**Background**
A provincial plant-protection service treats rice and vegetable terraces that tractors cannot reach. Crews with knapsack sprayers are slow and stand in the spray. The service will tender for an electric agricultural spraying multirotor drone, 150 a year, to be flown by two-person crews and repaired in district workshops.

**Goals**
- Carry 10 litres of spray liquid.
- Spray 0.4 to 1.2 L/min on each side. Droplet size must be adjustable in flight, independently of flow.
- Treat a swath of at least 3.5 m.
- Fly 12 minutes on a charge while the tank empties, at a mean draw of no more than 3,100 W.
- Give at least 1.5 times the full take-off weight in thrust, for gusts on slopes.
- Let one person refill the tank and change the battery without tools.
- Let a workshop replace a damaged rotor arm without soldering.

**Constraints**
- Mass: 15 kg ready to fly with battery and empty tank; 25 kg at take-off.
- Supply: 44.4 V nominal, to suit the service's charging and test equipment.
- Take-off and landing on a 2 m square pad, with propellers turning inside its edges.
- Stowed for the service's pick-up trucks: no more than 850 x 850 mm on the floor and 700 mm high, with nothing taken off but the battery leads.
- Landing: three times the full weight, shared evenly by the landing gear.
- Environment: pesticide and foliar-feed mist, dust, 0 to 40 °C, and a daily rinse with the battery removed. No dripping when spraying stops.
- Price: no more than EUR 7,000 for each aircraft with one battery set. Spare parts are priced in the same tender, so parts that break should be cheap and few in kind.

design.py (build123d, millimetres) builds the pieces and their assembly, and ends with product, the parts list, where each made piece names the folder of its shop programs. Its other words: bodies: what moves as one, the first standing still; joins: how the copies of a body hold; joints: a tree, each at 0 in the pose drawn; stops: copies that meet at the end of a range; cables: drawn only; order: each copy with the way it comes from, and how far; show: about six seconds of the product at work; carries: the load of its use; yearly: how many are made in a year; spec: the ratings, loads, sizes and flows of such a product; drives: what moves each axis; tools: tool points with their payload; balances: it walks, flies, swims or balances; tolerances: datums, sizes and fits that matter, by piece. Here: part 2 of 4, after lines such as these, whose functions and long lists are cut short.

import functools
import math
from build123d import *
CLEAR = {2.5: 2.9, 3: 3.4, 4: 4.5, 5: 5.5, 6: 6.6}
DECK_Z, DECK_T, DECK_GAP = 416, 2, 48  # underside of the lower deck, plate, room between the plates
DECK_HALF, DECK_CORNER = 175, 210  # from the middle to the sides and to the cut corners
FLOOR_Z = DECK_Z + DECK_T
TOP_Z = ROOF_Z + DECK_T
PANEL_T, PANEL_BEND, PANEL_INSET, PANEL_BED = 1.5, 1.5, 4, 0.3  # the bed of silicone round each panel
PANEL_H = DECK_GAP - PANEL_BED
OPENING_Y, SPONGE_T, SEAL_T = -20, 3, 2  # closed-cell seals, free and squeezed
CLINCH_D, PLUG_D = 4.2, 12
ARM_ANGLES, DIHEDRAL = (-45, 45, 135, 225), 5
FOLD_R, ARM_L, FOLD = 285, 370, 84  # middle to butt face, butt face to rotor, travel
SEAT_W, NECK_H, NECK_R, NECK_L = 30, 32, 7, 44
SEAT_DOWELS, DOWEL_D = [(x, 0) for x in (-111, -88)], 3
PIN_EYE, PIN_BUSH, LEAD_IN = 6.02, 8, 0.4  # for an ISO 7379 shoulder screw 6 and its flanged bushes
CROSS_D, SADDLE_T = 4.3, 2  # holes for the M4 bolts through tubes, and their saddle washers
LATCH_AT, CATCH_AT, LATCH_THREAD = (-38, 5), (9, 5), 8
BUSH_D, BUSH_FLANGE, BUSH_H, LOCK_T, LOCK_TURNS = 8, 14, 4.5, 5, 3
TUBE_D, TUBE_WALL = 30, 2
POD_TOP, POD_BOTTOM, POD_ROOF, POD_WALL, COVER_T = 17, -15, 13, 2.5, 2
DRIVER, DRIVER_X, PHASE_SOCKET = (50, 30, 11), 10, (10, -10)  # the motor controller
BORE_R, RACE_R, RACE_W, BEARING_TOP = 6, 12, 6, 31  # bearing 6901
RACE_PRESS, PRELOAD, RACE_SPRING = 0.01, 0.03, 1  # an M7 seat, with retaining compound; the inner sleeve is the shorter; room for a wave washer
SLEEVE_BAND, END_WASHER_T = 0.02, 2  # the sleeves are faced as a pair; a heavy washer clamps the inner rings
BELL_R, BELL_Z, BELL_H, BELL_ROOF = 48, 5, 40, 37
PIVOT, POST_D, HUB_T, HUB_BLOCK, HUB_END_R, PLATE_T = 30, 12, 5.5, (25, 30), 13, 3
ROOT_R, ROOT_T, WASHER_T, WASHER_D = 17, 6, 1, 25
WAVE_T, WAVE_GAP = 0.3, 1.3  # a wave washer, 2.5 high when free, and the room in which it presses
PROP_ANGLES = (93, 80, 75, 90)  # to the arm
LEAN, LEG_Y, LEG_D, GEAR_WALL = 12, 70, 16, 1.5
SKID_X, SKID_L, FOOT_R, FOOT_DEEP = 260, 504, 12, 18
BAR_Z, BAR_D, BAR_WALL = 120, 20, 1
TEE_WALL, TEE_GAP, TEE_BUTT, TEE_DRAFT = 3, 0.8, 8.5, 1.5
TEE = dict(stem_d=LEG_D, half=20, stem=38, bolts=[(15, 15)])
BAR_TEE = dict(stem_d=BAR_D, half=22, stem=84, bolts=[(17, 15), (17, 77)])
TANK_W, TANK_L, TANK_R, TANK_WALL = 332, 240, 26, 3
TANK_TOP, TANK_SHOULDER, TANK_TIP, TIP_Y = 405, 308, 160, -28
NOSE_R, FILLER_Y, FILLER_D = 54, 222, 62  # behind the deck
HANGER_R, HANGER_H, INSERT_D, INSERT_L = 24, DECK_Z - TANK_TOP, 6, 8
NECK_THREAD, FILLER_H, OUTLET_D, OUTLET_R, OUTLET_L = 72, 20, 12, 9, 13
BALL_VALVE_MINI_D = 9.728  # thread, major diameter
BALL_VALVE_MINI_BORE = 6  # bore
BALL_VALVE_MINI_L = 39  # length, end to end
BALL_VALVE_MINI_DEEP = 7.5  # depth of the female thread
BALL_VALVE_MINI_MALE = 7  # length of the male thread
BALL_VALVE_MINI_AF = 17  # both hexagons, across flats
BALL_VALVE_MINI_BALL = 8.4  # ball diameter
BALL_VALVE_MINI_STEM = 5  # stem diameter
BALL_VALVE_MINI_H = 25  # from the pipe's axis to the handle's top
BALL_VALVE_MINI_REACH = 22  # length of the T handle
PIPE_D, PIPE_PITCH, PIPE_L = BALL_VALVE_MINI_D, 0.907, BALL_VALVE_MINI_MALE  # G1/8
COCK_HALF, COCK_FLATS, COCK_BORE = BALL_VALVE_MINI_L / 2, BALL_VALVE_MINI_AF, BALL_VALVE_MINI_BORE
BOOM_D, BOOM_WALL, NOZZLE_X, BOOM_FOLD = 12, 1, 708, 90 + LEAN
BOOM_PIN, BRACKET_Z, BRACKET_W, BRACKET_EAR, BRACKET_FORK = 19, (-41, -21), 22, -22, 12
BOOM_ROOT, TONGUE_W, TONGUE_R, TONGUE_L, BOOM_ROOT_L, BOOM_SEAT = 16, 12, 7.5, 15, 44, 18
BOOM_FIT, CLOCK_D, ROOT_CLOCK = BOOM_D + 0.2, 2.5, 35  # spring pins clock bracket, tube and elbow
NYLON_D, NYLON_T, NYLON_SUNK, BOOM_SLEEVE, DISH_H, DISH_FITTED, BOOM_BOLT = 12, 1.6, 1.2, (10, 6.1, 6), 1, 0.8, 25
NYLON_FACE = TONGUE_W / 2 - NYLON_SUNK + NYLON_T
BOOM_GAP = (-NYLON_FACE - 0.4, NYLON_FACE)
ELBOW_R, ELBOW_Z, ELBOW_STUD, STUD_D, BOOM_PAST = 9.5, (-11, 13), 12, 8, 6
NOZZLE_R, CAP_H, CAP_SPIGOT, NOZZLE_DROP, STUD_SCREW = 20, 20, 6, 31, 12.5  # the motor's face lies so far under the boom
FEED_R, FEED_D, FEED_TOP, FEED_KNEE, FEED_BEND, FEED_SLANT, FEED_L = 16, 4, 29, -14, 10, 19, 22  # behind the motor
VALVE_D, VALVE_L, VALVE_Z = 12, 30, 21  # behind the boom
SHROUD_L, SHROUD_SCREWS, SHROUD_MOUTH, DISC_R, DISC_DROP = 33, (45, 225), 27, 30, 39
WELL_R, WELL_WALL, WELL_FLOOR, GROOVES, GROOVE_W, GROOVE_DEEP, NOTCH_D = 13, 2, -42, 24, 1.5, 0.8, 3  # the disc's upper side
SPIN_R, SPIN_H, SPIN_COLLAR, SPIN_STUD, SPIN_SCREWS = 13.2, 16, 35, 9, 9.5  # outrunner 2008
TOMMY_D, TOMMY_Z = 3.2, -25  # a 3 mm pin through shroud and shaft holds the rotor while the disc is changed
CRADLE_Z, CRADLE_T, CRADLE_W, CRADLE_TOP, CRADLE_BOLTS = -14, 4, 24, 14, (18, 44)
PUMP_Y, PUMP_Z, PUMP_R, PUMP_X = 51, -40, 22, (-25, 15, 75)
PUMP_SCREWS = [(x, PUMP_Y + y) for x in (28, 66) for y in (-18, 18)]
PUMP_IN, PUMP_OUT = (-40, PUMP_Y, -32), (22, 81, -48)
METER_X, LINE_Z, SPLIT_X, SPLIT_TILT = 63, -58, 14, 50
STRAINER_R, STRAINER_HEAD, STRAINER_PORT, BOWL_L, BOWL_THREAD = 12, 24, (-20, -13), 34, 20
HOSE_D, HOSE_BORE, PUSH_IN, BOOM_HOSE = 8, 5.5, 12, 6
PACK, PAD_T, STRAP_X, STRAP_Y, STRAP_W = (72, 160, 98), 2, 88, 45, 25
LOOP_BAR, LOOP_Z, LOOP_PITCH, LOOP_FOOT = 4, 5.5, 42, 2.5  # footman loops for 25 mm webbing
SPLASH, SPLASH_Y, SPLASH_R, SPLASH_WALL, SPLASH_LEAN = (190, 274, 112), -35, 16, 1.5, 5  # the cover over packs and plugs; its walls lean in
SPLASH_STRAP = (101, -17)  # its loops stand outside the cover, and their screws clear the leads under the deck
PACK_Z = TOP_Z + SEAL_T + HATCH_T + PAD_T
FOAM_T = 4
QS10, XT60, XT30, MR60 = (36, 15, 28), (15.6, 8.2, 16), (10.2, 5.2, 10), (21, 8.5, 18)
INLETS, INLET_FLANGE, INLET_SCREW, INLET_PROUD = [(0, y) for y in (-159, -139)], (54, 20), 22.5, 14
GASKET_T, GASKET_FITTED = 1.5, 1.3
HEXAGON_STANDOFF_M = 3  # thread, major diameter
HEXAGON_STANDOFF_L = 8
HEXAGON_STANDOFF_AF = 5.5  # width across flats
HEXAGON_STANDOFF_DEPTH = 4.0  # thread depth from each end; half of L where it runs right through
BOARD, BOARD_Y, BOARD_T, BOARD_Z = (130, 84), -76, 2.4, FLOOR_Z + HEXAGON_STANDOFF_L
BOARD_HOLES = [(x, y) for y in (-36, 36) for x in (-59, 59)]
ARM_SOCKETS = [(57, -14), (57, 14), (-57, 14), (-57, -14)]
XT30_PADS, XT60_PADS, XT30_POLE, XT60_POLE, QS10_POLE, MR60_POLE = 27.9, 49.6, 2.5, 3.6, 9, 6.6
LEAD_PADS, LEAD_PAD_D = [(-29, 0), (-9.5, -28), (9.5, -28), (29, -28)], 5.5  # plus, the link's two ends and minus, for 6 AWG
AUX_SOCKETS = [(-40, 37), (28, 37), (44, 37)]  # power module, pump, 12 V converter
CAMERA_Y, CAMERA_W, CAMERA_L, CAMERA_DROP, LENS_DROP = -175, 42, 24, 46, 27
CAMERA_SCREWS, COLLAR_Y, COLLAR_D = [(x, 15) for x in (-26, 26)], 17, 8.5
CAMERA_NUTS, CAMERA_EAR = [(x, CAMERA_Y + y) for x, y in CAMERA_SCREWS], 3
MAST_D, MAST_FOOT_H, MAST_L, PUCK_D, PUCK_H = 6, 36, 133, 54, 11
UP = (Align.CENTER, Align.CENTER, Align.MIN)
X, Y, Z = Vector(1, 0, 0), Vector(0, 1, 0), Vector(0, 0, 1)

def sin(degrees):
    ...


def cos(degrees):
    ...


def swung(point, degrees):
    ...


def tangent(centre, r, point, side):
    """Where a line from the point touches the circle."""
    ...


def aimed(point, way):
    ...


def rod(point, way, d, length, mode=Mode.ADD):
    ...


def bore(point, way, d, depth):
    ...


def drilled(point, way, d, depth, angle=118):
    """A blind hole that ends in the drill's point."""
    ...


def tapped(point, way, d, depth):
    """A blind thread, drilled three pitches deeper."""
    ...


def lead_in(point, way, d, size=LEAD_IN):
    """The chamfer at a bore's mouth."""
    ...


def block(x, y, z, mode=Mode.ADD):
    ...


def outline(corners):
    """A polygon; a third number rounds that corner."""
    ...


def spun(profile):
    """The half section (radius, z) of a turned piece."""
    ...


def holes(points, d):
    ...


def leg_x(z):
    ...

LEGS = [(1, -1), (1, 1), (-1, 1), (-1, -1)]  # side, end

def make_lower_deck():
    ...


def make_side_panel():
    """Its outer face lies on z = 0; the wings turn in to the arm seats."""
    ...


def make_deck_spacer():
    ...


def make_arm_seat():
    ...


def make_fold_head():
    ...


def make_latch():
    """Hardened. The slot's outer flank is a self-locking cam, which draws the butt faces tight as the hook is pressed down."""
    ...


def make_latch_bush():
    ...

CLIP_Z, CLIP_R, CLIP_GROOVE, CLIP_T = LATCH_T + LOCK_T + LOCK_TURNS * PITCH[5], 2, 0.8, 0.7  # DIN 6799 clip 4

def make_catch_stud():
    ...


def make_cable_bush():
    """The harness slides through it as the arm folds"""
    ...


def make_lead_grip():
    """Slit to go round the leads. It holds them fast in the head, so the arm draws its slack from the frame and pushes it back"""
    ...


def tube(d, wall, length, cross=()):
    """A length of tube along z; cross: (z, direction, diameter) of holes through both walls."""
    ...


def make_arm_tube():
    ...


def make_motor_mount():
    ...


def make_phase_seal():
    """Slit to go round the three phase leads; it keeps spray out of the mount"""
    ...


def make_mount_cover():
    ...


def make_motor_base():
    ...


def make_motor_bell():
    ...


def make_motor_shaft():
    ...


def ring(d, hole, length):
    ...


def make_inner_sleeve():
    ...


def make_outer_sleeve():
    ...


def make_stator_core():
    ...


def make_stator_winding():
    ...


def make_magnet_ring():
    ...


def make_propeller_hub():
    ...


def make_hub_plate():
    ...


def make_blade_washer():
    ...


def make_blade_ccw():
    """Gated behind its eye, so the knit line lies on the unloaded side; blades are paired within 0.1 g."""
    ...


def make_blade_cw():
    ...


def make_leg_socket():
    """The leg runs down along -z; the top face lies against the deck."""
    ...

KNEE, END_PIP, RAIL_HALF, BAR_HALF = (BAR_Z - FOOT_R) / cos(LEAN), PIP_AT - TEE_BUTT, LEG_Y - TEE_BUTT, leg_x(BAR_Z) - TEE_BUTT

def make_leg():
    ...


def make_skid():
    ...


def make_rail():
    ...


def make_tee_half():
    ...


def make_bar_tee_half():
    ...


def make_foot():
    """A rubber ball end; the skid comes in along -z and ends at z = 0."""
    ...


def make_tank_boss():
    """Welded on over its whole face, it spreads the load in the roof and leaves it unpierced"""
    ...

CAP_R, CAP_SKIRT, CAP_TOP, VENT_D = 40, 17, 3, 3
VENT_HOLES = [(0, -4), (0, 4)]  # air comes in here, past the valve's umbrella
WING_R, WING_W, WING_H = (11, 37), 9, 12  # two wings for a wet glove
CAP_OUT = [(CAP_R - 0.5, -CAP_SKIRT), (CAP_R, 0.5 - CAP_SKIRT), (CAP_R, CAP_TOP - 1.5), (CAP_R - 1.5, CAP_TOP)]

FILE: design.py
def make_filler_cap():
    """z = 0 where the seal lies."""
    r = NECK_THREAD / 2
    with BuildPart() as cap:
        revolve(spun([*CAP_OUT, (VENT_D / 2, CAP_TOP), (VENT_D / 2, 0), (r + 0.3, 0), (r + 0.3, -4), (r, -4), (r, -CAP_SKIRT)]), Axis.Z)
        with BuildSketch(Plane.XY.offset(CAP_TOP)), GridLocations(sum(WING_R), 0, 2, 1):
            SlotOverall(WING_R[1] - WING_R[0], WING_W)
        extrude(amount=WING_H)
        for x, y in VENT_HOLES:
            bore((x, y, 0), Z, VENT_D, CAP_TOP)
    return cap.part


def make_cap_seal():
    return ring(NECK_THREAD + 0.4, FILLER_D, SPONGE_T)


def make_vent_valve():
    with BuildPart() as valve:
        revolve(spun([(0, -1.5), (2, -1.5), (7, -0.5), (7, 0), (VENT_D / 2, 0), (VENT_D / 2, CAP_TOP), (VENT_D / 2 + 0.4, CAP_TOP), (1, CAP_TOP + 2), (0, CAP_TOP + 2)]), Axis.Z)
    return valve.part


def make_filler_basket():
    """Hangs by its rim on the step in the neck, and is lifted out by its bar."""
    r = FILLER_D / 2
    with BuildPart() as basket:
        revolve(spun([(0, -48), (r - 8, -48), (r - 2.5, 0), (r - 0.3, 0), (r - 0.3, 3.7), (r - 3.6, 3.7), (r - 9.3, -46.5), (0, -46.5)]), Axis.Z)
        with PolarLocations(r - 5, 30), Locations((0, 0, -25)):
            Box(10, 1, 36, mode=Mode.SUBTRACT)
        with Locations((0, 0, -47)), GridLocations(4, 0, 7, 1):
            Box(1, 28, 4, mode=Mode.SUBTRACT)
        block((3.2 - r, r - 3.2), (-2, 2), (-4, 2))
    return basket.part


OUTLET_BOSS = [(OUTLET_R - 0.5, -OUTLET_L), (OUTLET_R, 0.5 - OUTLET_L), (OUTLET_R, 0)]
OUTLET_SPIGOT = [(OUTLET_D / 2 - 0.5, TANK_WALL), (OUTLET_D / 2 - 0.1, TANK_WALL - 0.4), (OUTLET_D / 2 - 0.1, 0)]
OUTLET_THREAD, OUTLET_CORE, OUTLET_DRILLED = PIPE_L + 2, 8.8, PIPE_L + 4


def make_tank_outlet():
    """Tapped G1/8 for the cock."""
    with BuildPart() as outlet:
        revolve(spun([(COCK_BORE / 2, -OUTLET_L), *OUTLET_BOSS, *OUTLET_SPIGOT[::-1], (COCK_BORE / 2, TANK_WALL)]), Axis.Z)
        bore((0, 0, -OUTLET_L), Z, PIPE_D, OUTLET_THREAD)
        drilled((0, 0, -OUTLET_L), Z, OUTLET_CORE, OUTLET_DRILLED)
    return outlet.part


def make_ball_valve_mini_body():
    with BuildPart() as body:
        with BuildSketch(Plane.YZ.offset(BALL_VALVE_MINI_MALE - BALL_VALVE_MINI_L / 2)):
            Circle(BALL_VALVE_MINI_AF / 2 - 0.5)
        extrude(amount=BALL_VALVE_MINI_L - BALL_VALVE_MINI_MALE - 1)
        with BuildSketch(Plane.YZ.offset(BALL_VALVE_MINI_L / 2)):
            RegularPolygon(BALL_VALVE_MINI_AF / 2, 6, major_radius=False)
        extrude(amount=-BALL_VALVE_MINI_DEEP - 2)
        with BuildSketch(Plane.YZ.offset(BALL_VALVE_MINI_MALE - BALL_VALVE_MINI_L / 2)):  # a second hexagon, to screw the male end in
            RegularPolygon(BALL_VALVE_MINI_AF / 2, 6, major_radius=False)
        extrude(amount=5)
        with BuildSketch(Plane.YZ.offset(-BALL_VALVE_MINI_L / 2)):
            Circle(BALL_VALVE_MINI_D / 2)
        extrude(amount=BALL_VALVE_MINI_MALE + 1)
        chamfer(body.edges().group_by(Axis.X)[0], 0.06 * BALL_VALVE_MINI_D)
        Cylinder(BALL_VALVE_MINI_STEM / 2 + 2.5, 0.62 * BALL_VALVE_MINI_H, align=(Align.CENTER, Align.CENTER, Align.MIN))  # the stem's neck
        with Locations(Rotation(0, 90, 0)):
            Cylinder(BALL_VALVE_MINI_BORE / 2, BALL_VALVE_MINI_L, mode=Mode.SUBTRACT)
        with Locations(Location(((BALL_VALVE_MINI_L - BALL_VALVE_MINI_DEEP) / 2, 0, 0), (0, 90, 0))):
            Cylinder(BALL_VALVE_MINI_D / 2, BALL_VALVE_MINI_DEEP, mode=Mode.SUBTRACT)
        Sphere(BALL_VALVE_MINI_BALL / 2 + 0.15, mode=Mode.SUBTRACT)
        Cylinder(BALL_VALVE_MINI_STEM / 2 + 0.1, BALL_VALVE_MINI_H, align=(Align.CENTER, Align.CENTER, Align.MIN), mode=Mode.SUBTRACT)
    return body.part


def make_ball_valve_mini_handle():
    low = 0.62 * BALL_VALVE_MINI_H + 0.3
    with BuildPart() as handle:
        Sphere(BALL_VALVE_MINI_BALL / 2)
        Cylinder(BALL_VALVE_MINI_STEM / 2, low + 1, align=(Align.CENTER, Align.CENTER, Align.MIN))
        with Locations(Rotation(0, 90, 0)):
            Cylinder(BALL_VALVE_MINI_BORE / 2, BALL_VALVE_MINI_L, mode=Mode.SUBTRACT)
        with BuildSketch(Plane.XY.offset(low)):
            Circle(BALL_VALVE_MINI_STEM / 2 + 2.5)
            SlotOverall(BALL_VALVE_MINI_REACH, 5.5)
        extrude(amount=BALL_VALVE_MINI_H - low)
        fillet(handle.faces().sort_by(Axis.Z)[-1].edges(), 0.8)
        with Locations((0, 0, BALL_VALVE_MINI_H)):  # the screw that holds it on the stem
            Cylinder(2.2, 2.4, mode=Mode.SUBTRACT)
            with Locations((0, 0, -0.7)):
                Cylinder(2, 1.2)
                Box(2.6, 0.6, 1.4, mode=Mode.SUBTRACT)
    return handle.part


# ---------------------------------------------------------------- boom and atomiser
BRACKET_PIN = (BOOM_PIN, -BOOM_PIN * sin(LEAN) / cos(LEAN))
BRACKET_EDGE = tuple(p + q for p, q in zip(BRACKET_PIN, swung((11, -BOOM_ROOT / 2), -LEAN)))  # the boom rests here
BRACKET_SCREW = (-15, sum(BRACKET_Z) / 2)


def make_boom_bracket():
    """About the leg's axis, z = 0 at the height of the rail."""
    (low, high), (px, pz), (ex, ez), half = BRACKET_Z, BRACKET_PIN, BRACKET_EDGE, BRACKET_W / 2
    with BuildPart() as bracket:
        with BuildSketch(Plane.XZ):
            add(outline([(BRACKET_EAR, low + 3, 4), (-half, low), (half + 1, low, 4), (ex, ez - 6, 6), (ex, pz + 7.5, 7.4), (BRACKET_FORK, pz + 7.5, 6),
                         (BRACKET_FORK, high, 3.1), (-half, high), (BRACKET_EAR, high - 3, 4)]))
            holes([BRACKET_PIN], PIN_EYE)
            holes([BRACKET_SCREW], 4)
            holes([(0, BRACKET_SCREW[1])], CLOCK_D)
        extrude(amount=half, both=True)
        block((0, 40), BOOM_GAP, (ez, 10), Mode.SUBTRACT)
        bore((px, 0, pz), -Y, BOOM_SLEEVE[0] + 0.1, half)
        lead_in((px, -half, pz), Y, BOOM_SLEEVE[0] + 0.1)
        bore((0, 0, low), Z, LEG_D + 0.1, high - low)
        block((BRACKET_EAR - 1, 0), (-1, 1), (low, high), Mode.SUBTRACT)
        bore((BRACKET_SCREW[0], 0, BRACKET_SCREW[1]), -Y, CLEAR[4], half)
    return bracket.part


def make_boom_root():
    half, hip = BOOM_ROOT / 2, (6, BOOM_ROOT / 2)
    tx, tz = tangent((0, 0), TONGUE_R, hip, 1)
    with BuildPart() as root:
        with BuildSketch(Plane.XZ):
            Circle(TONGUE_R)
            Polygon((tx, -tz), (hip[0], -half), (TONGUE_L, -half), (TONGUE_L, half), hip, (tx, tz), align=None)
            Circle(PIN_EYE / 2, mode=Mode.SUBTRACT)
        extrude(amount=TONGUE_W / 2, both=True)
        with BuildSketch(Plane.YZ.offset(TONGUE_L)):
            RectangleRounded(BOOM_ROOT, BOOM_ROOT, 3)
        extrude(amount=BOOM_ROOT_L - TONGUE_L)
        for s in (-1, 1):
            bore((0, s * TONGUE_W / 2, 0), -Y * s, NYLON_D + 0.1, NYLON_SUNK)
        bore((BOOM_ROOT_L, 0, 0), -X, BOOM_FIT, BOOM_ROOT_L - BOOM_SEAT)
        lead_in((BOOM_ROOT_L, 0, 0), -X, BOOM_FIT)
        bore((ROOT_CLOCK, -half, 0), Y, CLOCK_D, BOOM_ROOT)
    return root.part


PIN_X = leg_x(BAR_Z) + BOOM_PIN / cos(LEAN)
BOOM_L = NOZZLE_X + BOOM_PAST - PIN_X - BOOM_SEAT
BOOM_TUBE = (BOOM_D, BOOM_WALL, BOOM_L, [(ROOT_CLOCK - BOOM_SEAT, Y, CLOCK_D), (BOOM_L - BOOM_PAST, Y, CLOCK_D)])


def make_boom_tube():
    return tube(*BOOM_TUBE)


STUD_END, STUD_R = ELBOW_Z[0] - ELBOW_STUD, STUD_D / 2 - 0.03
ELBOW_LOW = [(STUD_R - 0.5, STUD_END), (STUD_R, STUD_END + 0.5), (STUD_R, ELBOW_Z[0]), (ELBOW_R - 0.4, ELBOW_Z[0]), (ELBOW_R, ELBOW_Z[0] + 0.4)]
ELBOW_HIGH = [(ELBOW_R, ELBOW_Z[1] - 5), (ELBOW_R - 5, ELBOW_Z[1])]


def make_nozzle_elbow():
    """One screw through its stud holds and clocks the atomiser."""
    with BuildPart() as elbow:
        revolve(spun([(0, STUD_END), *ELBOW_LOW, *ELBOW_HIGH, (0, ELBOW_Z[1])]), Axis.Z)
        bore((BOOM_PAST, 0, 0), -X, BOOM_FIT, 2 * ELBOW_R)
        bore((0, -ELBOW_R, 0), Y, CLOCK_D, 2 * ELBOW_R)
        bore((-STUD_D, 0, STUD_SCREW - NOZZLE_DROP), X, 3, 2 * STUD_D)
    return elbow.part


CAP_LOW = [(NOZZLE_R - 1.45, 0), (NOZZLE_R - 1.05, 0.4), (NOZZLE_R - 1.05, CAP_SPIGOT), (NOZZLE_R, CAP_SPIGOT), (NOZZLE_R, CAP_H - 4)]
CAP_HIGH, CAP_PORT, SPIN_SEAT, STUD_HEAD = (NOZZLE_R - 4, CAP_H), ELBOW_STUD + 1, 7, 16.5


def make_nozzle_cap():
    """z = 0 on the face that carries the motor."""
    with BuildPart() as cap:
        revolve(spun([(0, 0), *CAP_LOW, CAP_HIGH, (0, CAP_H)]), Axis.Z)
        bore((0, 0, CAP_H), -Z, STUD_D, CAP_PORT)
        bore((0, 0, STUD_SCREW), -X, CLEAR[3], NOZZLE_R)
        bore((-STUD_HEAD, 0, STUD_SCREW), -X, 6, NOZZLE_R)
        bore((0, FEED_R, 0), Z, FEED_D + 0.05, CAP_H)
        for s in (-1, 1):
            bore((0, s * SPIN_SCREWS, 0), Z, CLEAR[3], CAP_H)
            bore((0, s * SPIN_SCREWS, SPIN_SEAT), Z, 6.2, CAP_H)
        for a in SHROUD_SCREWS:
            way = Vector(cos(a), sin(a), 0)
            tapped(way * (NOZZLE_R - 1) + Z * CAP_SPIGOT / 2, -way, 2.5, 5)
    return cap.part


SHROUD_OUT = [(NOZZLE_R - 1, -SHROUD_L), (NOZZLE_R, 1 - SHROUD_L), (NOZZLE_R, CAP_SPIGOT)]
SHROUD_BORE = [(NOZZLE_R - 1, CAP_SPIGOT), (NOZZLE_R - 1, 1.5 - SHROUD_L), (SHROUD_MOUTH / 2, 1.5 - SHROUD_L), (SHROUD_MOUTH / 2, -SHROUD_L)]
LEAD_HOLE, LEAD_WAY = (-3.4, 4), Vector(cos(135), sin(135), 0)  # height and size; at the back


def make_nozzle_shroud():
    with BuildPart() as shroud:
        revolve(spun(SHROUD_OUT + SHROUD_BORE), Axis.Z)
        bore((-NOZZLE_R, 0, TOMMY_Z), X, TOMMY_D, 2 * NOZZLE_R)
        bore((0, 0, LEAD_HOLE[0]), LEAD_WAY, LEAD_HOLE[1], NOZZLE_R)
        for a in SHROUD_SCREWS:
            bore(Z * CAP_SPIGOT / 2, (cos(a), sin(a), 0), CLEAR[2.5], NOZZLE_R)
    return shroud.part


DISC_TOP = [(WELL_R + WELL_WALL, -SPIN_COLLAR), (WELL_R + WELL_WALL, -DISC_DROP), (DISC_R, -DISC_DROP), (DISC_R, -DISC_DROP - 1.5)]
DISC_UNDER = [(5, -DISC_DROP - 15), (16, -DISC_DROP - 6), (DISC_R, -DISC_DROP - 1.5)]
DISC_HUB_R, NOTCH_R = 5, DISC_R + 0.3


def make_spray_disc():
    """The liquid falls into the well round the hub and rises evenly in it; the grooves share it out to the teeth of the rim."""
    with BuildPart() as disc:
        revolve(spun([(0, -SPIN_COLLAR), (DISC_HUB_R, -SPIN_COLLAR), (DISC_HUB_R, WELL_FLOOR), (WELL_R, WELL_FLOOR), (WELL_R, -SPIN_COLLAR),
                      *DISC_TOP, *DISC_UNDER[-2::-1], (0, DISC_UNDER[0][1])]), Axis.Z)
        with BuildSketch(Plane.XY.offset(-DISC_DROP - GROOVE_DEEP)), PolarLocations(WELL_R - 1, GROOVES):
            Rectangle(DISC_R, GROOVE_W, align=(Align.MIN, Align.CENTER))
        extrude(amount=DISC_DROP, mode=Mode.SUBTRACT)
        with BuildSketch(Plane.XY.offset(-DISC_DROP)), PolarLocations(NOTCH_R, 2 * GROOVES):
            Circle(NOTCH_D / 2)
        extrude(amount=-3, mode=Mode.SUBTRACT)
        tapped((0, 0, -SPIN_COLLAR), -Z, 5, SPIN_STUD + 2)
    return disc.part


FEED_WALL = 0.5
FEED_END = Vector(0, FEED_R - FEED_BEND * (1 - cos(FEED_SLANT)) - FEED_L * sin(FEED_SLANT), FEED_KNEE - FEED_BEND * sin(FEED_SLANT) - FEED_L * cos(FEED_SLANT))


def make_feed_tube():
    """Down past the motor, then bent in to the disc's well."""
    with BuildPart() as feed:
        with BuildLine(Plane.YZ) as path:
            Line((FEED_R, FEED_TOP), (FEED_R, FEED_KNEE))
            JernArc((FEED_R, FEED_KNEE), (0, -1), FEED_BEND, -FEED_SLANT)
        with BuildSketch(Plane.XY.offset(FEED_TOP)), Locations((0, FEED_R)):
            Circle(FEED_D / 2)
            Circle(FEED_D / 2 - FEED_WALL, mode=Mode.SUBTRACT)
        sweep(path=Wire([*path.edges(), Edge.make_line(path.wire() @ 1, FEED_END)]))
    return feed.part


def make_anti_drip_valve():
    """z = 0 on the boom's axis, with the hose along -x. Its sprung diaphragm is not drawn"""
    foot = VALVE_Z - NOZZLE_DROP
    with BuildPart() as valve:
        rod((VALVE_D / 2 + 2, 0, 2), -X, VALVE_D, VALVE_L + VALVE_D / 2 + 2)
        chamfer(valve.edges().filter_by(GeomType.CIRCLE), 1)
        rod((0, 0, foot), Z, 9, 2 - foot)
        bore((0, 0, foot), Z, FEED_D, FEED_TOP - VALVE_Z)
        bore((0, 0, foot), Z, 3, 2 - foot)
        bore((2, 0, 2), -X, 4, VALVE_L + 2)
        port(Vector(-VALVE_L, 0, 2), -X, BOOM_HOSE)
    return valve.part


def make_spinner_base():
    with BuildPart() as base:
        with BuildSketch():
            Circle(12.8)
            holes([swung((12.8, 0), a) for a in (45, 135, 225, 315)], 8.7)
            holes([(0, SPIN_SCREWS), (0, -SPIN_SCREWS), (8, 0), (-8, 0)], 3)
        extrude(amount=3)
        rod((0, 0, 0), Z, 8.8, SPIN_H - 3)
        rod((0, 0, 4), Z, 20, 8)  # the wound stator
        bore((0, 0, 0), Z, 4.5, SPIN_H)
    return base.part


def make_spinner_bell():
    end = SPIN_COLLAR + SPIN_STUD
    with BuildPart() as bell:
        revolve(spun([(0, 0.5), (2.2, 0.5), (2.2, SPIN_H - 2.5), (10.25, SPIN_H - 2.5), (10.25, 3.5), (SPIN_R, 3.5), (SPIN_R, SPIN_H - 1.6), (SPIN_R - 0.6, SPIN_H - 1),
                      (DISC_HUB_R, SPIN_H - 1), (DISC_HUB_R, SPIN_COLLAR), (2.5, SPIN_COLLAR), (2.5, end - 0.5), (2, end), (0, end)]), Axis.Z)
        bore((-SPIN_R, 0, -TOMMY_Z), X, TOMMY_D, 2 * SPIN_R)
    return bell.part


# ---------------------------------------------------------------- pump and plumbing
METER_SCREWS = [(METER_X, y) for y in (-17, 17)]
PUMP_PAD_T = 2
COCK_Z = TANK_TIP - OUTLET_L + PIPE_L - COCK_HALF
STRAINER_Z = COCK_Z - COCK_HALF


def make_pump_cradle():
    with BuildPart() as cradle:
        with BuildSketch(Plane.XY.offset(CRADLE_Z)):
            add(outline([(10, -13, 2), (48, -13), (54, -23, 3), (74, -23, 4), (74, 76, 5), (20, 76, 5), (10, 33, 6)]))
        extrude(amount=CRADLE_T)
        for x in CRADLE_BOLTS:
            block((x - 6, x + 6), (-CRADLE_W / 2, CRADLE_W / 2), (CRADLE_Z, -0.4))
            bore((x, 0, CRADLE_Z), Z, CLEAR[4], BAR_D)
        bore((-20, 0, 0), X, BAR_D, 110)
        for x, y in PUMP_SCREWS + METER_SCREWS:
            bore((x, y, CRADLE_Z), Z, CLEAR[3], CRADLE_T)
    return cradle.part


def make_cradle_cap():
    """Spreads the bolt's pull over the thin crossbar"""
    with BuildPart() as cap:
        extrude(Plane.YZ * outline([(-CRADLE_W / 2, 0.4), (CRADLE_W / 2, 0.4), (CRADLE_W / 2, CRADLE_TOP, 7), (-CRADLE_W / 2, CRADLE_TOP, 7)]), amount=6, both=True)
        bore((-6, 0, 0), X, BAR_D, 12)
        bore((0, 0, 0), Z, CLEAR[4], CRADLE_TOP)
    return cap.part


def pump_foot():
    with BuildSketch() as foot:
        with Locations(((PUMP_SCREWS[0][0] + PUMP_SCREWS[-1][0]) / 2, PUMP_Y)):
            RectangleRounded(50, 47, 5)
    return foot.sketch


def make_pump_pad():
    with BuildPart() as pad:
        with BuildSketch():
            add(pump_foot())
            holes(PUMP_SCREWS, CLEAR[3])
        extrude(amount=PUMP_PAD_T)
    return pad.part


def port(point, way, d=HOSE_D):
    """A push-in socket; way points out of it."""
    bore(point, -way, d, PUSH_IN)


def make_pump_motor():
    axis, top = Vector(0, PUMP_Y, PUMP_Z), CRADLE_Z - PUMP_PAD_T
    with BuildPart() as motor:
        rod(axis + X * PUMP_X[1], X, 2 * PUMP_R, PUMP_X[2] - PUMP_X[1])
        fillet(motor.edges().group_by(Axis.X)[-1], 4)
        extrude(Plane.XY.offset(top) * pump_foot(), amount=-6)
        bore(axis + X * (PUMP_X[1] + 4), X, 23, 38)
        bore(axis + X * PUMP_X[1], X, 6.1, 48)
        for x, y in PUMP_SCREWS:
            bore((x, y, top), -Z, 3, 7)
    return motor.part


def make_pump_rotor():
    axis = Vector(0, PUMP_Y, PUMP_Z)
    with BuildPart() as rotor:
        rod(axis + X * (PUMP_X[1] - 9), X, 6, 56.9)
        rod(axis + X * (PUMP_X[1] + 4.1), X, 22, 37.8)
        rod(axis + X * (PUMP_X[1] - 9) + Z * 1.5, X, 16, 7)  # the eccentric that rocks the diaphragm
    return rotor.part


def make_pump_head():
    axis, inlet, outlet = Vector(0, PUMP_Y, PUMP_Z), Vector(PUMP_IN), Vector(PUMP_OUT)
    with BuildPart() as head:
        with BuildSketch(Plane.YZ.offset(PUMP_X[0])), Locations((PUMP_Y, PUMP_Z)):
            RectangleRounded(2 * PUMP_R, 2 * PUMP_R, 12)
        extrude(amount=PUMP_X[1] - PUMP_X[0])
        chamfer(head.edges().group_by(Axis.X)[0], 3)
        rod(inlet, X, 14, 18)
        rod(outlet, -X, 14, 36)
        rod(outlet - X * 28, -Y, 13, 14)
        bore(axis + X * PUMP_X[1], -X, 24, 11)
        bore(axis - X * 12, X, 32, 12)  # valve chamber
        bore(inlet, X, HOSE_BORE, 30)
        bore(outlet, -X, HOSE_BORE, 31)
        bore(outlet - X * 28, -Y, HOSE_BORE, 22)
        port(inlet, -X)
        port(outlet, X)
    return head.part


def make_strainer():
    """The head of an angle strainer that hangs on the cock; z = 0 on its shoulder."""
    outlet = Vector(STRAINER_PORT[0], 0, STRAINER_PORT[1])
    with BuildPart() as head:
        revolve(spun([(0, PIPE_L), (PIPE_D / 2, PIPE_L), (PIPE_D / 2, 0), (8, 0), (8, -4), (STRAINER_R, -6), (STRAINER_R, -STRAINER_HEAD), (0, -STRAINER_HEAD)]), Axis.Z)
        hexagon(COCK_FLATS, -4, 4)
        rod(outlet, X, 13, -outlet.X)
        bore((0, 0, PIPE_L), -Z, COCK_BORE, 2 * STRAINER_HEAD)
        bore((0, 0, -STRAINER_HEAD), Z, BOWL_THREAD, 6)
        bore(outlet, X, HOSE_BORE, -outlet.X)
        port(outlet, -X)
    return head.part


def make_strainer_bowl():
    """It unscrews by hand with its screen, and then the cock drains the tank. Screen and seal are not drawn"""
    r = BOWL_THREAD / 2
    with BuildPart() as bowl:
        revolve(spun([(r - 1.5, 5), (r, 5), (r, 0), (STRAINER_R, 0), (STRAINER_R - 1, -BOWL_L, 5), (0, -BOWL_L), (0, 2 - BOWL_L), (r - 1.5, 2 - BOWL_L, 3)]), Axis.Z)
        with PolarLocations(STRAINER_R - 0.5, 8), Locations((0, 0, -10)):  # ribs to grip
            Box(3, 2, 16)
    return bowl.part


def make_flow_meter():
    line = Vector(METER_X, 0, LINE_Z)
    with BuildPart() as meter:
        rod(line + Vector(-8, 0, 8), X, 34, 16)
        fillet(meter.edges().filter_by(GeomType.CIRCLE), 2)
        block((METER_X - 5, METER_X + 5), (-8, 8), (LINE_Z + 20, CRADLE_Z - 4))
        block((METER_X - 5, METER_X + 5), (-21, 21), (CRADLE_Z - 6, CRADLE_Z))
        rod(line - X * 23, X, 13, 46)
        bore(line - X * 23, X, HOSE_BORE, 46)
        for s in (-1, 1):
            port(line + X * s * 23, X * s)
        for x, y in METER_SCREWS:
            bore((x, y, CRADLE_Z), -Z, 3, 6)
    return meter.part


def make_hose_tee():
    with BuildPart() as tee:
        rod((-19, 0, 0), X, 13, 38)
        rod((0, 0, 0), -Y, 12, 19)
        chamfer(tee.edges().filter_by(GeomType.CIRCLE).filter_by(lambda e: e.arc_center.length > 18), 0.8)
        bore((-19, 0, 0), X, 4.5, 38)
        bore((0, 0, 0), -Y, 4, 19)
        port(Vector(19, 0, 0), X)
        port(Vector(-19, 0, 0), -X, BOOM_HOSE)
        port(Vector(0, -19, 0), -Y, BOOM_HOSE)
    return tee.part


def hose(start, end, turn, radius):
    """A hairpin along x that turns at x = turn, from the floor of one push-in socket to the floor of the next."""
    out = X * math.copysign(1, turn - start[0])
    a, b = Vector(start) - out * PUSH_IN, Vector(end) - out * PUSH_IN
    with BuildPart() as piece:
        with BuildLine() as path:
            FilletPolyline(a, (turn, a.Y, a.Z), (turn, b.Y, b.Z), b, radius=radius)
        with BuildSketch(Plane(origin=a, z_dir=out)):
            Circle(HOSE_D / 2)
            Circle(HOSE_BORE / 2, mode=Mode.SUBTRACT)
        sweep(path=path.wire())
    return piece.part


def make_suction_hose():
    """The only tie between the tank and the crossbar; its bight takes up their movement."""
    return hose((STRAINER_PORT[0], TIP_Y, STRAINER_Z + STRAINER_PORT[1] - BAR_Z), PUMP_IN, -76, 30)


def make_delivery_hose():
    return hose(PUMP_OUT, (METER_X + 23, 0, LINE_Z), 115, 25)


def make_link_hose():
    return ring(HOSE_D, HOSE_BORE, METER_X - 23 - SPLIT_X - 19 + 2 * PUSH_IN)


# ---------------------------------------------------------------- mast and camera
MAST_FOOT = [(4, MAST_FOOT_H), (4.5, MAST_FOOT_H - 0.5), (4.5, 16), (7, 10), (7, 0.4), (6.6, 0)]
MAST_SEAT = MAST_FOOT_H - 18
MAST_PLATE = [(4, -10), (4.5, -9.5), (4.5, 0), (18, 0), (18, 2.5)]


def make_mast_foot():
    with BuildPart() as foot:
        revolve(spun([(0, MAST_FOOT_H), *MAST_FOOT, (0, 0)]), Axis.Z)
        tapped((0, 0, 0), Z, 4, 10)
        bore((0, 0, MAST_SEAT), Z, MAST_D + 0.1, MAST_FOOT_H)
    return foot.part


def make_mast_rod():
    with BuildPart() as mast:
        Cylinder(MAST_D / 2, MAST_L, align=UP)
    return mast.part


def make_mast_plate():
    with BuildPart() as plate:
        revolve(spun([(0, -10), *MAST_PLATE, (0, 2.5)]), Axis.Z)
        bore((0, 0, 0), -Z, MAST_D + 0.1, 10)
    return plate.part


def make_antenna():
    r = PUCK_D / 2
    with BuildPart() as puck:
        revolve(spun([(0, 0), (r - 3, 0), (r, 3, 1.5), (r, PUCK_H - 3, 3), (r - 12, PUCK_H, 20), (0, PUCK_H)]), Axis.Z)
    return puck.part


LID_SCREWS, CAMERA_ROOM = [(x, -LENS_DROP) for x in (-17.5, 17.5)], 28


def make_camera_case():
    """z = 0 under the deck, y = 0 on its front."""
    half = CAMERA_ROOM / 2
    with BuildPart() as case:
        with BuildSketch(Plane.XZ), Locations((0, CAMERA_W / 2 - CAMERA_DROP)):
            RectangleRounded(CAMERA_W, CAMERA_W, 3)
        extrude(amount=-CAMERA_L)
        chamfer(case.edges().group_by(Axis.Y)[0], 1)
        block((-17, 17), (8, CAMERA_L - 2), (-5, 0))
        block((-31, 31), (8, CAMERA_L - 2), (-CAMERA_EAR, 0))
        block((-half, half), (10, CAMERA_L), (-LENS_DROP - half, half - LENS_DROP), Mode.SUBTRACT)
        bore((0, 0, -LENS_DROP), Y, 14.6, CAMERA_L)
        rod((0, COLLAR_Y, 0), Z, COLLAR_D, DECK_T + 1)  # lines the deck's hole for the lead
        bore((0, COLLAR_Y, -LENS_DROP), Z, 6, 2 * LENS_DROP)
        for x, y in CAMERA_SCREWS:
            bore((x, y, 0), -Z, CLEAR[3], CAMERA_EAR)
        for x, z in LID_SCREWS:
            bore((x, CAMERA_L, z), -Y, 2.3, 10)
    return case.part


def make_camera_lid():
    with BuildPart() as lid:
        with BuildSketch(Plane.XZ):
            with Locations((0, CAMERA_W / 2 - CAMERA_DROP)):
                RectangleRounded(CAMERA_W, CAMERA_W, 3)
            holes(LID_SCREWS, CLEAR[3])
        extrude(amount=-2)
    return lid.part


def make_camera():
    half = CAMERA_ROOM / 2 - 0.3
    with BuildPart() as camera:
        block((-half, half), (10, CAMERA_L), (-half, half))
        rod((0, 0.5, 0), Y, 14, 10)
        bore((0, 0.5, 0), Y, 9, 1)
    return camera.part


# ---------------------------------------------------------------- electrics
def make_distribution_board():
    with BuildPart() as board:
        with BuildSketch():
            RectangleRounded(*BOARD, 4)
            holes(BOARD_HOLES, 3.2)
            holes(LEAD_PADS, LEAD_PAD_D)
            holes([(math.copysign(XT60_PADS, x), y + s * XT60_POLE) for x, y in ARM_SOCKETS for s in (-1, 1)], 2.7)
            holes([(x + s * XT30_POLE, XT30_PADS) for x, _ in AUX_SOCKETS for s in (-1, 1)], 1.9)
        extrude(amount=BOARD_T)
    return board.part


def module(length, width, height, r=3):
    """A cased or potted unit that stands on z = 0."""
    with BuildPart() as case:
        with BuildSketch():
            RectangleRounded(length, width, r)
        extrude(amount=height)
        chamfer(case.edges().group_by(Axis.Z)[-1], min(1, r / 2))
    return case.part


def make_flight_controller():
    with BuildPart() as case:
        add(module(44, 64, 18, 4))
        for s in (-1, 1):  # the rows of sockets
            block((s * 22 - 4, s * 22 + 4), (-28, 28), (5, 11), Mode.SUBTRACT)
    return case.part


def make_damping_pad():
    with BuildPart() as pad:
        with BuildSketch():
            RectangleRounded(44, 64, 4)
            RectangleRounded(24, 42, 4, mode=Mode.SUBTRACT)
        extrude(amount=FOAM_T)
    return pad.part


PHASE_MOUTH = Plane((PHASE_SOCKET[0] - DRIVER_X, PHASE_SOCKET[1], DRIVER[2] + MR60[1] / 2), Y, -X).location


def make_motor_controller():
    """The socket for the motor's plug lies on its back."""
    with BuildPart() as case:
        add(module(*DRIVER))
        with Locations(PHASE_MOUTH):
            add(socket(*MR60))
    return case.part


def make_battery_pack():
    with BuildPart() as pack:
        Box(*PACK, align=UP)
        fillet(pack.edges(), 5)
    return pack.part


def splash_body(inset=0):
    """The splash cover's skin, or with inset the room inside; z = 0 on the deck."""
    with BuildPart() as body:
        for z, lean in ((0, 0), (SPLASH[2] - inset, SPLASH_LEAN)):
            with BuildSketch(Plane.XY.offset(z)):
                RectangleRounded(SPLASH[0] - 2 * (lean + inset), SPLASH[1] - 2 * (lean + inset), SPLASH_R - inset)
        loft(ruled=True)
        fillet(body.edges().group_by(Axis.Z)[-1], 8 - inset)
    return body.part


def make_splash_cover():
    with BuildPart() as cover:
        add(splash_body())
        add(splash_body(SPLASH_WALL), mode=Mode.SUBTRACT)
    return cover.part


def webbing(loop_x, half, high):
    """A hook-and-loop strap with an eye round a loop on each side; z = 0 on the loops' bars."""
    eye, t = LOOP_BAR / 2 + 0.05, 1.2
    with BuildPart() as strap:
        with BuildSketch(Plane.XZ):
            for grow, mode in ((t, Mode.ADD), (0, Mode.SUBTRACT)):
                side = [(loop_x + eye + grow, 0), (half + grow, high + grow, 5 + grow)]
                add(outline(side + [(-c[0], *c[1:]) for c in side[::-1]]), mode=mode)
            with GridLocations(2 * loop_x, 0, 2, 1):
                Circle(eye + t + 0.2)
                Circle(eye, mode=Mode.SUBTRACT)
        extrude(amount=STRAP_W / 2, both=True)
    return strap.part


def make_battery_strap():
    """Over both packs"""
    return webbing(STRAP_X, PACK[0] + 1, PACK_Z + PACK[2] - TOP_Z - LOOP_Z - 0.2)


def make_cover_strap():
    return webbing(SPLASH_STRAP[0], SPLASH[0] / 2 - SPLASH_LEAN + 1, SPLASH[2] - LOOP_Z - 0.2)


def make_strap_loop():
    span, foot = STRAP_W / 2 + 3, LOOP_PITCH / 2
    with BuildPart() as loop:
        rod((0, -span, LOOP_Z), Y, LOOP_BAR, 2 * span)
        for s in (-1, 1):
            with BuildSketch(), Locations((0, s * (foot - 2.5))):
                SlotOverall(11.5, 8, rotation=90)
            extrude(amount=LOOP_FOOT)
            rod((0, s * span, 0), Z, LOOP_BAR + 0.6, LOOP_Z + LOOP_BAR / 2 + 0.3)
            bore((0, s * foot, 0), Z, CLEAR[3], LOOP_FOOT)
    return loop.part


def keyed(width, height):
    """The outline of a keyed plug, with two cut corners at its minus pole."""
    w, h, c = width / 2, height / 2, height / 3.5
    return outline([(-w, -h), (w - c, -h), (w, c - h), (w, h - c), (w - c, h), (-w, h)])


def socket(width, height, length):
    """Its mouth lies on z = 0 and looks up."""
    with BuildPart() as body:
        Box(width, height, length, align=(Align.CENTER, Align.CENTER, Align.MAX))
        extrude(keyed(width - 2, height - 2), amount=length / 2, dir=-Z, mode=Mode.SUBTRACT)
    return body.part


def plug(width, height, length):
    with BuildPart() as body:
        extrude(keyed(width - 1.96, height - 1.96), amount=length / 2, dir=-Z)
        extrude(keyed(width, height), amount=length * 0.8, dir=Z)
    return body.part

def make_battery_socket():
    flange = -INLET_PROUD - DECK_T - GASKET_FITTED
    with BuildPart() as body:
        add(socket(*QS10))
        with BuildSketch(Plane.XY.offset(flange)):
            RectangleRounded(*INLET_FLANGE, 3)
            holes([(-INLET_SCREW, 0), (INLET_SCREW, 0)], 3)
        extrude(amount=-5)
    return body.part


def make_aerial():
    with BuildPart() as whip:
        revolve(spun([(0, 8), (3, 8), (3, 0), (5, 0), (5, -14), (3.5, -20), (2.5, -90, 2), (0, -90)]), Axis.Z)
    return whip.part


def make_lamp():
    with BuildPart() as lamp:
        revolve(spun([(0, 0), (2.9, 0), (2.9, 1), (2.5, 1), (2.5, 8.6, 2.4), (0, 8.6)]), Axis.Z)
        block((-1.5, 1.5), (-0.25, 0.25), (-4, 0))
    return lamp.part


def make_grommet(hole, way, flange, panel=DECK_T, lip=2, closed=False, lead=0):
    """A closed one has a membrane, which a lead may pierce."""
    r, rim = hole / 2, flange / 2
    with BuildPart() as grommet:
        revolve(spun([(way / 2, -lip), (rim, -lip, 0.4 * lip), (rim, 0, 0.4 * lip), (r, 0), (r, panel), (rim, panel, 0.4 * lip), (rim, panel + lip, 0.4 * lip), (way / 2, panel + lip)]), Axis.Z)
        if closed:
            rod((0, 0, panel + lip), -Z, hole, 0.8)
        if lead:
            bore((0, 0, panel + lip), -Z, lead, lip)
    return grommet.part


def make_cable_tie(d, bundle):
    """Closed round a tube of diameter d and a bundle that lies on its +x side."""
    apart = (d + bundle) / 2 + 0.1
    slant = math.degrees(math.acos((d - bundle) / 2 / apart))
    with BuildPart() as tie:
        with BuildSketch():
            for grow, mode in ((1, Mode.ADD), (0, Mode.SUBTRACT)):
                (ax, ay), (bx, by) = swung((d / 2 + grow, 0), slant), swung((bundle / 2 + grow, 0), slant)
                with BuildSketch(mode=mode):
                    Circle(d / 2 + grow)
                    Polygon((ax, -ay), (apart + bx, -by), (apart + bx, by), (ax, ay), align=None)
                    with Locations((apart, 0)):
                        Circle(bundle / 2 + grow)
        extrude(amount=1.25, both=True)
        block((-2.5, 2.5), (-d / 2 - 3.6, -d / 2 - 0.2), (-2.35, 2.35))
    return tie.part


def make_saddle_washer():
    with BuildPart() as washer:
        rod((0, 0, SADDLE_T), -Z, 12, SADDLE_T + 2)
        bore((-10, 0, -TUBE_D / 2), X, TUBE_D, 20)
        bore((0, 0, SADDLE_T), -Z, CROSS_D, 10)
    return washer.part


# ---------------------------------------------------------------- standard parts
def hexagon(flats, z, height, mode=Mode.ADD):
    with BuildSketch(Plane.XY.offset(z)) as sketch:
        RegularPolygon(flats / 2, 6, major_radius=False)
    extrude(sketch.sketch, amount=height, mode=mode)


@functools.cache
def button_screw(d, length):
    """ISO 7380"""
    r, k, key = {2.5: (2.35, 1.4, 1.5), 3: (2.85, 1.65, 2), 4: (3.8, 2.2, 2.5), 5: (4.75, 2.75, 3)}[d]
    with BuildPart() as screw:
        with BuildSketch(Plane.XZ):
            with BuildLine():
                dome = RadiusArc((r, 0.15 * k), (0.42 * r, k), -1.3 * r)
                Polyline(dome @ 1, (0, k), (0, -length), (0.38 * d, -length), (d / 2, 0.12 * d - length), (d / 2, 0), (r, 0), dome @ 0)
            make_face()
        revolve(axis=Axis.Z)
        hexagon(key, 0.35 * k, k, Mode.SUBTRACT)
    return screw.part


@functools.cache
def cap_screw(d, length):
    """ISO 4762"""
    r, key = {3: (2.75, 2.5), 4: (3.5, 3)}[d]
    with BuildPart() as screw:
        revolve(spun([(0, -length), (0.4 * d, -length), (d / 2, 0.1 * d - length), (d / 2, 0), (r, 0), (r, 0.9 * d), (0.9 * r, d), (0, d)]), Axis.Z)
        hexagon(key, 0.45 * d, d, Mode.SUBTRACT)
    return screw.part


def make_tapping_screw():
    with BuildPart() as screw:
        revolve(spun([(0, -9.5), (0.3, -9.5), (1.45, -7.2), (1.45, 0), (2.75, 0), (2.75, 1.4), (1.8, 2.4), (0, 2.4)]), Axis.Z)
        for a in (0, 90):
            with Locations((0, 0, 2.4)):
                Box(2.8, 0.6, 2.4, rotation=(0, 0, a), mode=Mode.SUBTRACT)
    return screw.part


SHOULDER_NECK, SHOULDER_END = 2.4, 9.5


@functools.cache
def shoulder_screw(length):
    """ISO 7379, 6 x M5; z = 0 at the end of the shoulder."""
    with BuildPart() as screw:
        revolve(spun([(0, -SHOULDER_END), (2, -SHOULDER_END), (2.5, 0.5 - SHOULDER_END), (2.5, -SHOULDER_NECK), (1.93, -SHOULDER_NECK), (1.93, 0), (2.8, 0), (2.99, 0.2),
                      (2.99, length), (5, length), (5, length + 4.1), (4.6, length + 4.5), (0, length + 4.5)]), Axis.Z)
        hexagon(3, length + 2.1, 3, Mode.SUBTRACT)
    return screw.part


def make_fold_bush():
    """z = 0 under its flange."""
    with BuildPart() as bush:
        revolve(spun([(3.01, -3), (3.8, -3), (4, -2.4), (4, 0), (6, 0), (6, 1), (3.01, 1, 0.9)]), Axis.Z)
    return bush.part


def make_catch_nut():
    with BuildPart() as nut:
        revolve(spun([(2.5, 0), (9.2, 0), (10, 0.8), (10, LOCK_T - 1.4), (9.6, LOCK_T - 1), (5, LOCK_T - 1), (5, LOCK_T), (2.5, LOCK_T)]), Axis.Z)
        with BuildSketch(), PolarLocations(10.2, 30):  # the knurl
            Rectangle(1, 1, rotation=45)
        extrude(amount=LOCK_T, mode=Mode.SUBTRACT)
    return nut.part


def make_catch_clip():
    with BuildPart() as clip:
        with BuildSketch():
            Circle(4.5)
            Circle(CLIP_R, mode=Mode.SUBTRACT)
            Polygon((0, -1.6), (5, -1.8), (5, 1.8), (0, 1.6), align=None, mode=Mode.SUBTRACT)
        extrude(amount=CLIP_T)
    return clip.part


def wave_washer(d, hole, high):
    """Three waves, at its working height."""
    rise = (high - WAVE_T) / 2
    rims = [Edge.make_spline([(r * cos(a), r * sin(a), rise + rise * cos(3 * a)) for a in range(0, 360, 10)], periodic=True) for r in (hole / 2, d / 2)]
    with BuildPart() as washer:
        extrude(Face.make_surface_from_curves(*rims), amount=WAVE_T, dir=Z)
    return washer.part


def make_disc_spring():
    """DIN 2093 A 12.5, unloaded; its inner rim stands on z = 0."""
    with BuildPart() as spring:
        revolve(spun([(3.1, 0), (6.25, DISH_H - 0.7), (6.25, DISH_H), (3.1, 0.7)]), Axis.Z)
    return spring.part


@functools.cache
def spring_pin(length):
    """ISO 8752, about its middle."""
    with BuildPart() as pin:
        Cylinder(CLOCK_D / 2, length)
        chamfer(pin.edges().filter_by(GeomType.CIRCLE), 0.25)
        Cylinder(CLOCK_D / 2 - 0.5, length, mode=Mode.SUBTRACT)
        Box(CLOCK_D, 0.4, length, align=(Align.MIN, Align.CENTER, Align.CENTER), mode=Mode.SUBTRACT)
    return pin.part


def make_dowel():
    with BuildPart() as pin:
        Cylinder(DOWEL_D / 2, 8, align=UP)
        chamfer(pin.edges().filter_by(GeomType.CIRCLE), 0.3)
    return pin.part


@functools.cache
def lock_nut(d):
    """ISO 10511; M5 is the full-height ISO 7040, whose thread reaches past a shoulder screw's neck."""
    flats, body, high = {3: (5.5, 2.4, 4), 4: (7, 3.2, 5), 5: (8, 4.7, 6.2)}[d]
    with BuildPart() as nut:
        hexagon(flats, 0, body)
        with Locations((0, 0, body)):
            Cone(0.47 * flats, 0.4 * flats, high - body, align=UP)
        bore((0, 0, 0), Z, d, high)
    return nut.part


def hex_sleeve(flats, d, length):
    with BuildPart() as sleeve:
        hexagon(flats, 0, length)
        bore((0, 0, 0), Z, d, length)
    return sleeve.part


def make_hexagon_standoff_standoff():
    up = (Align.CENTER, Align.CENTER, Align.MIN)
    with BuildPart() as standoff:
        Cylinder(0.59 * HEXAGON_STANDOFF_AF, HEXAGON_STANDOFF_L, align=up)
        chamfer(standoff.edges().filter_by(GeomType.CIRCLE), 0.08 * HEXAGON_STANDOFF_AF)  # turned ends, which cut the hexagon's corners
        with BuildSketch():
            RegularPolygon(HEXAGON_STANDOFF_AF / 2, 6, major_radius=False, rotation=30)
        extrude(amount=HEXAGON_STANDOFF_L, mode=Mode.INTERSECT)
        with Locations((0, 0, 0), (0, 0, HEXAGON_STANDOFF_L - HEXAGON_STANDOFF_DEPTH)):
            Cylinder(HEXAGON_STANDOFF_M / 2, HEXAGON_STANDOFF_DEPTH, align=up, mode=Mode.SUBTRACT)  # threads, at their major diameter
    return standoff.part


def make_clinch_nut():
    with BuildPart() as nut:
        revolve(spun([(1.5, -0.9), (2.1, -0.9), (2.1, 0), (3.15, 0), (3.15, 1.5), (1.5, 1.5)]), Axis.Z)
    return nut.part


def make_tank_insert():
    with BuildPart() as insert:
        rod((0, 0, 0), -Z, INSERT_D, INSERT_L)
        bore((0, 0, 0), -Z, 5, INSERT_L)
    return insert.part


def make_bearing_ring(inner):
    """6901-2RS; the outer ring carries balls and seals."""
    with BuildPart() as race:
        revolve(spun([(BORE_R, 0), (7.9, 0), (7.9, RACE_W), (BORE_R, RACE_W)] if inner else
                     [(7.95, 0.3), (10.2, 0.3), (10.2, 0), (RACE_R, 0), (RACE_R, RACE_W), (10.2, RACE_W), (10.2, RACE_W - 0.3), (7.95, RACE_W - 0.3)]), Axis.Z)
    return race.part


# ---------------------------------------------------------------- where the pieces stand
ARMS, SIDES = range(4), (1, -1)
SPINS = (1, -1, 1, -1)
SEATS = [Rot(0, 0, a) * Pos(FOLD_R, 0, FLOOR_Z + DECK_GAP / 2) for a in ARM_ANGLES]
HEADS = [seat * Rot(0, -DIHEDRAL, 0) for seat in SEATS]
PODS = [head * Pos(ARM_L, 0, 0) for head in HEADS]
MOTORS = [pod * Pos(0, 0, POD_TOP) for pod in PODS]
ROTORS = [motor * Rot(0, 0, a) for motor, a in zip(MOTORS, PROP_ANGLES)]
HUBS = [rotor * Pos(0, 0, BELL_H) for rotor in ROTORS]
BLADES = [hub * Rot(0, 0, a) * Pos(PIVOT, 0, HUB_T + WASHER_T + ROOT_T / 2) for hub in HUBS for a in (0, 180)]
PANELS = [Rot(0, 0, a) * Pos(0, DECK_HALF - PANEL_INSET, FLOOR_Z + PANEL_H / 2) * Rot(90, 0, 0) for a in (0, 90, 180, 270)]
SHINS = [Pos(s * SKID_X, e * LEG_Y, FOOT_R) * Rot(0, 0, 90 - 90 * s) * Rot(0, -LEAN, 0) for s, e in LEGS]
CUPS = [shin * Pos(0, 0, (DECK_Z - FOOT_R) / cos(LEAN)) for shin in SHINS]
KNEES = [shin * Pos(0, 0, KNEE) for shin in SHINS]
BRACKETS = [KNEES[0], KNEES[3]]
TEES = [shin * Plane((0, 0, 0), Y, X).location for shin in SHINS] + [knee * Plane((0, 0, 0), Z * s * e, X).location for knee, (s, e) in zip(KNEES, LEGS)]
BAR_TEES = [Plane((s * leg_x(BAR_Z), 0, BAR_Z), Y * s, Z).location for s in SIDES]
TEE_BOLTS = [tee * Pos(s * x, y, 0) for tees, kind in ((TEES, TEE), (BAR_TEES, BAR_TEE)) for tee in tees for x, y in kind["bolts"] for s in SIDES]
BAR = Pos(0, 0, BAR_Z)
BOOMS = [Pos(0, -LEG_Y, BAR_Z) * Rot(0, 0, 90 - 90 * s) for s in SIDES]
ROOTS = [Pos(s * PIN_X, -LEG_Y, BAR_Z) * Rot(0, 90 - 90 * s, 0) for s in SIDES]
HINGES = [bracket * Pos(BRACKET_PIN[0], 0, BRACKET_PIN[1]) for bracket in BRACKETS]
ELBOWS = [boom * Pos(NOZZLE_X, 0, 0) for boom in BOOMS]
NOZZLES = [Pos(s * NOZZLE_X, -LEG_Y, BAR_Z - NOZZLE_DROP) for s in SIDES]
VALVES = [nozzle * Pos(0, FEED_R, NOZZLE_DROP) * Rot(0, 0, 90 - 90 * s) for nozzle, s in zip(NOZZLES, SIDES)]
OUTLET = Pos(0, TIP_Y, TANK_TIP)
COCK, STRAINER = Plane((0, TIP_Y, COCK_Z), -Z, -Y).location, Pos(0, TIP_Y, STRAINER_Z)
SPLIT = BAR * Pos(SPLIT_X, 0, LINE_Z) * Rot(180 + SPLIT_TILT, 0, 0)
PIVOTS, CATCHES = ([place * aimed((x, -SEAT_W / 2, z), -Y) for place in places] for places, (x, z) in ((SEATS, LATCH_AT), (HEADS, CATCH_AT)))
DRIVERS = [pod * Pos(DRIVER_X, 0, POD_BOTTOM) for pod in PODS]
FILLER = Pos(0, FILLER_Y, TANK_TOP)
CAMERA = Pos(0, CAMERA_Y, DECK_Z)
PCB = Pos(0, BOARD_Y, BOARD_Z)
ARM_PLUGS = [PCB * Plane((x + math.copysign(XT60[2] / 2, x), y, BOARD_T + XT60[1] / 2), -Y * math.copysign(1, x), X * math.copysign(1, x)).location for x, y in ARM_SOCKETS]
AUX_PLUGS = [PCB * Plane((x, y + XT30[2] / 2, BOARD_T + XT30[1] / 2), -X, Y).location for x, y in AUX_SOCKETS]
INLET_Z, MAST_TOP = TOP_Z + INLET_PROUD, TOP_Z + MAST_SEAT + MAST_L
INLET_PLUGS = [Pos(x, y, INLET_Z) for x, y in INLETS]
POWER_AT, CONVERTER_AT, RECEIVER_AT, SPINNERS_AT = (-56, 64), (62, 30), (0, 112), [(80, 86), (-90, 84)]
BALANCE_PLUGS = [(-29, 538, 0), (52, 548, 45), (-58, 492, -35), (39, 499, 35)]  # x, z, slant
BOOM_TIES, BAR_TIE, MAST_TIES, LEAD_D = (PIN_X + 115, PIN_X + 225, NOZZLE_X - 90), 95, (525, 575), 2.5
FLIP = Rot(180, 0, 0)


def spot(place, *point):
    return list((place * Pos(*point)).position)


def way(place, direction):
    return list((place * Pos(direction)).position - place.position)


def copies(name, count):
    return [f"{name}-{i + 1}" for i in range(count)]


def of(name, k, each=1):
    """The copies that belong to the k-th arm or side."""
    return [f"{name}-{k * each + i + 1}" for i in range(each)]


def those(k, *names):
    return [copy for name in names for copy in (of(name, k) if isinstance(name, str) else of(name[0], k, name[1]))]


if __name__ == "__main__":
    panel, spacer, seat, head, latch, bush, arm = make_side_panel(), make_deck_spacer(), make_arm_seat(), make_fold_head(), make_latch(), make_latch_bush(), make_arm_tube()
    pod, cover, base, bell, shaft = make_motor_mount(), make_mount_cover(), make_motor_base(), make_motor_bell(), make_motor_shaft()
    inner_sleeve, outer_sleeve, inner_race, outer_race = make_inner_sleeve(), make_outer_sleeve(), make_bearing_ring(True), make_bearing_ring(False)
    core, winding, magnets, controller, lamp = make_stator_core(), make_stator_winding(), make_magnet_ring(), make_motor_controller(), make_lamp()
    hub, hub_plate, blade_washer, blade_ccw, blade_cw = make_propeller_hub(), make_hub_plate(), make_blade_washer(), make_blade_ccw(), make_blade_cw()
    cup, leg, skid, rail, tee, bar_tee, foot = make_leg_socket(), make_leg(), make_skid(), make_rail(), make_tee_half(), make_bar_tee_half(), make_foot()
    bracket, root, boom, elbow, nozzle_cap = make_boom_bracket(), make_boom_root(), make_boom_tube(), make_nozzle_elbow(), make_nozzle_cap()
    shroud, disc, feed, spinner_base, spinner_bell, valve = make_nozzle_shroud(), make_spray_disc(), make_feed_tube(), make_spinner_base(), make_spinner_bell(), make_anti_drip_valve()
    pack, strap, loop, inlet, whip, hanger = make_battery_pack(), make_battery_strap(), make_strap_loop(), make_battery_socket(), make_aerial(), make_tank_boss()
    qs10, xt60, xt30, mr60, xt60_socket, xt30_socket = plug(*QS10), plug(*XT60), plug(*XT30), plug(*MR60), socket(*XT60), socket(*XT30)
    catch, catch_nut, catch_clip, fold_bush, grip, dowel = make_catch_stud(), make_catch_nut(), make_catch_clip(), make_fold_bush(), make_lead_grip(), make_dowel()
    clinch, tapping, grommet, insert = make_clinch_nut(), make_tapping_screw(), make_grommet(PLUG_D, 8, 16), make_tank_insert()
    boom_washer, boom_sleeve, boom_spring, end_washer = ring(NYLON_D, 6.4, NYLON_T), ring(*BOOM_SLEEVE), make_disc_spring(), ring(15, 5.3, END_WASHER_T)
    post, thin_nut, balance, spinner_driver = make_hexagon_standoff_standoff(), hex_sleeve(10, 6, 3), module(22, 9, 6, 1), module(16, 30, 7, 2)
    liner, phase_seal, saddle, cradle_cap, hatch_spacer = make_cable_bush(), make_phase_seal(), make_saddle_washer(), make_cradle_cap(), ring(6, 3.2, SEAL_T)
    blade_spring, race_spring = wave_washer(24, POST_D + 0.3, WAVE_GAP), wave_washer(23.5, 20.5, RACE_SPRING)
    blank, small_grommet = make_grommet(PLUG_D, 8, 16, closed=True), make_grommet(4, LEAD_D, 6.5, 1, 1.2)
    boom_tie, bar_tie, mast_tie = make_cable_tie(BOOM_D, BOOM_HOSE + 1.5), make_cable_tie(BAR_D, LEAD_D), make_cable_tie(MAST_D, LEAD_D)
    top_race, tee_face, dishes = BEARING_TOP - RACE_W, TEE_GAP / 2 + TEE_WALL, -NYLON_FACE - BOOM_SLEEVE[2] - DISH_FITTED
    assembly = Compound(children=[
        Pos(0, 0, DECK_Z) * make_lower_deck(),  # Lower deck-1
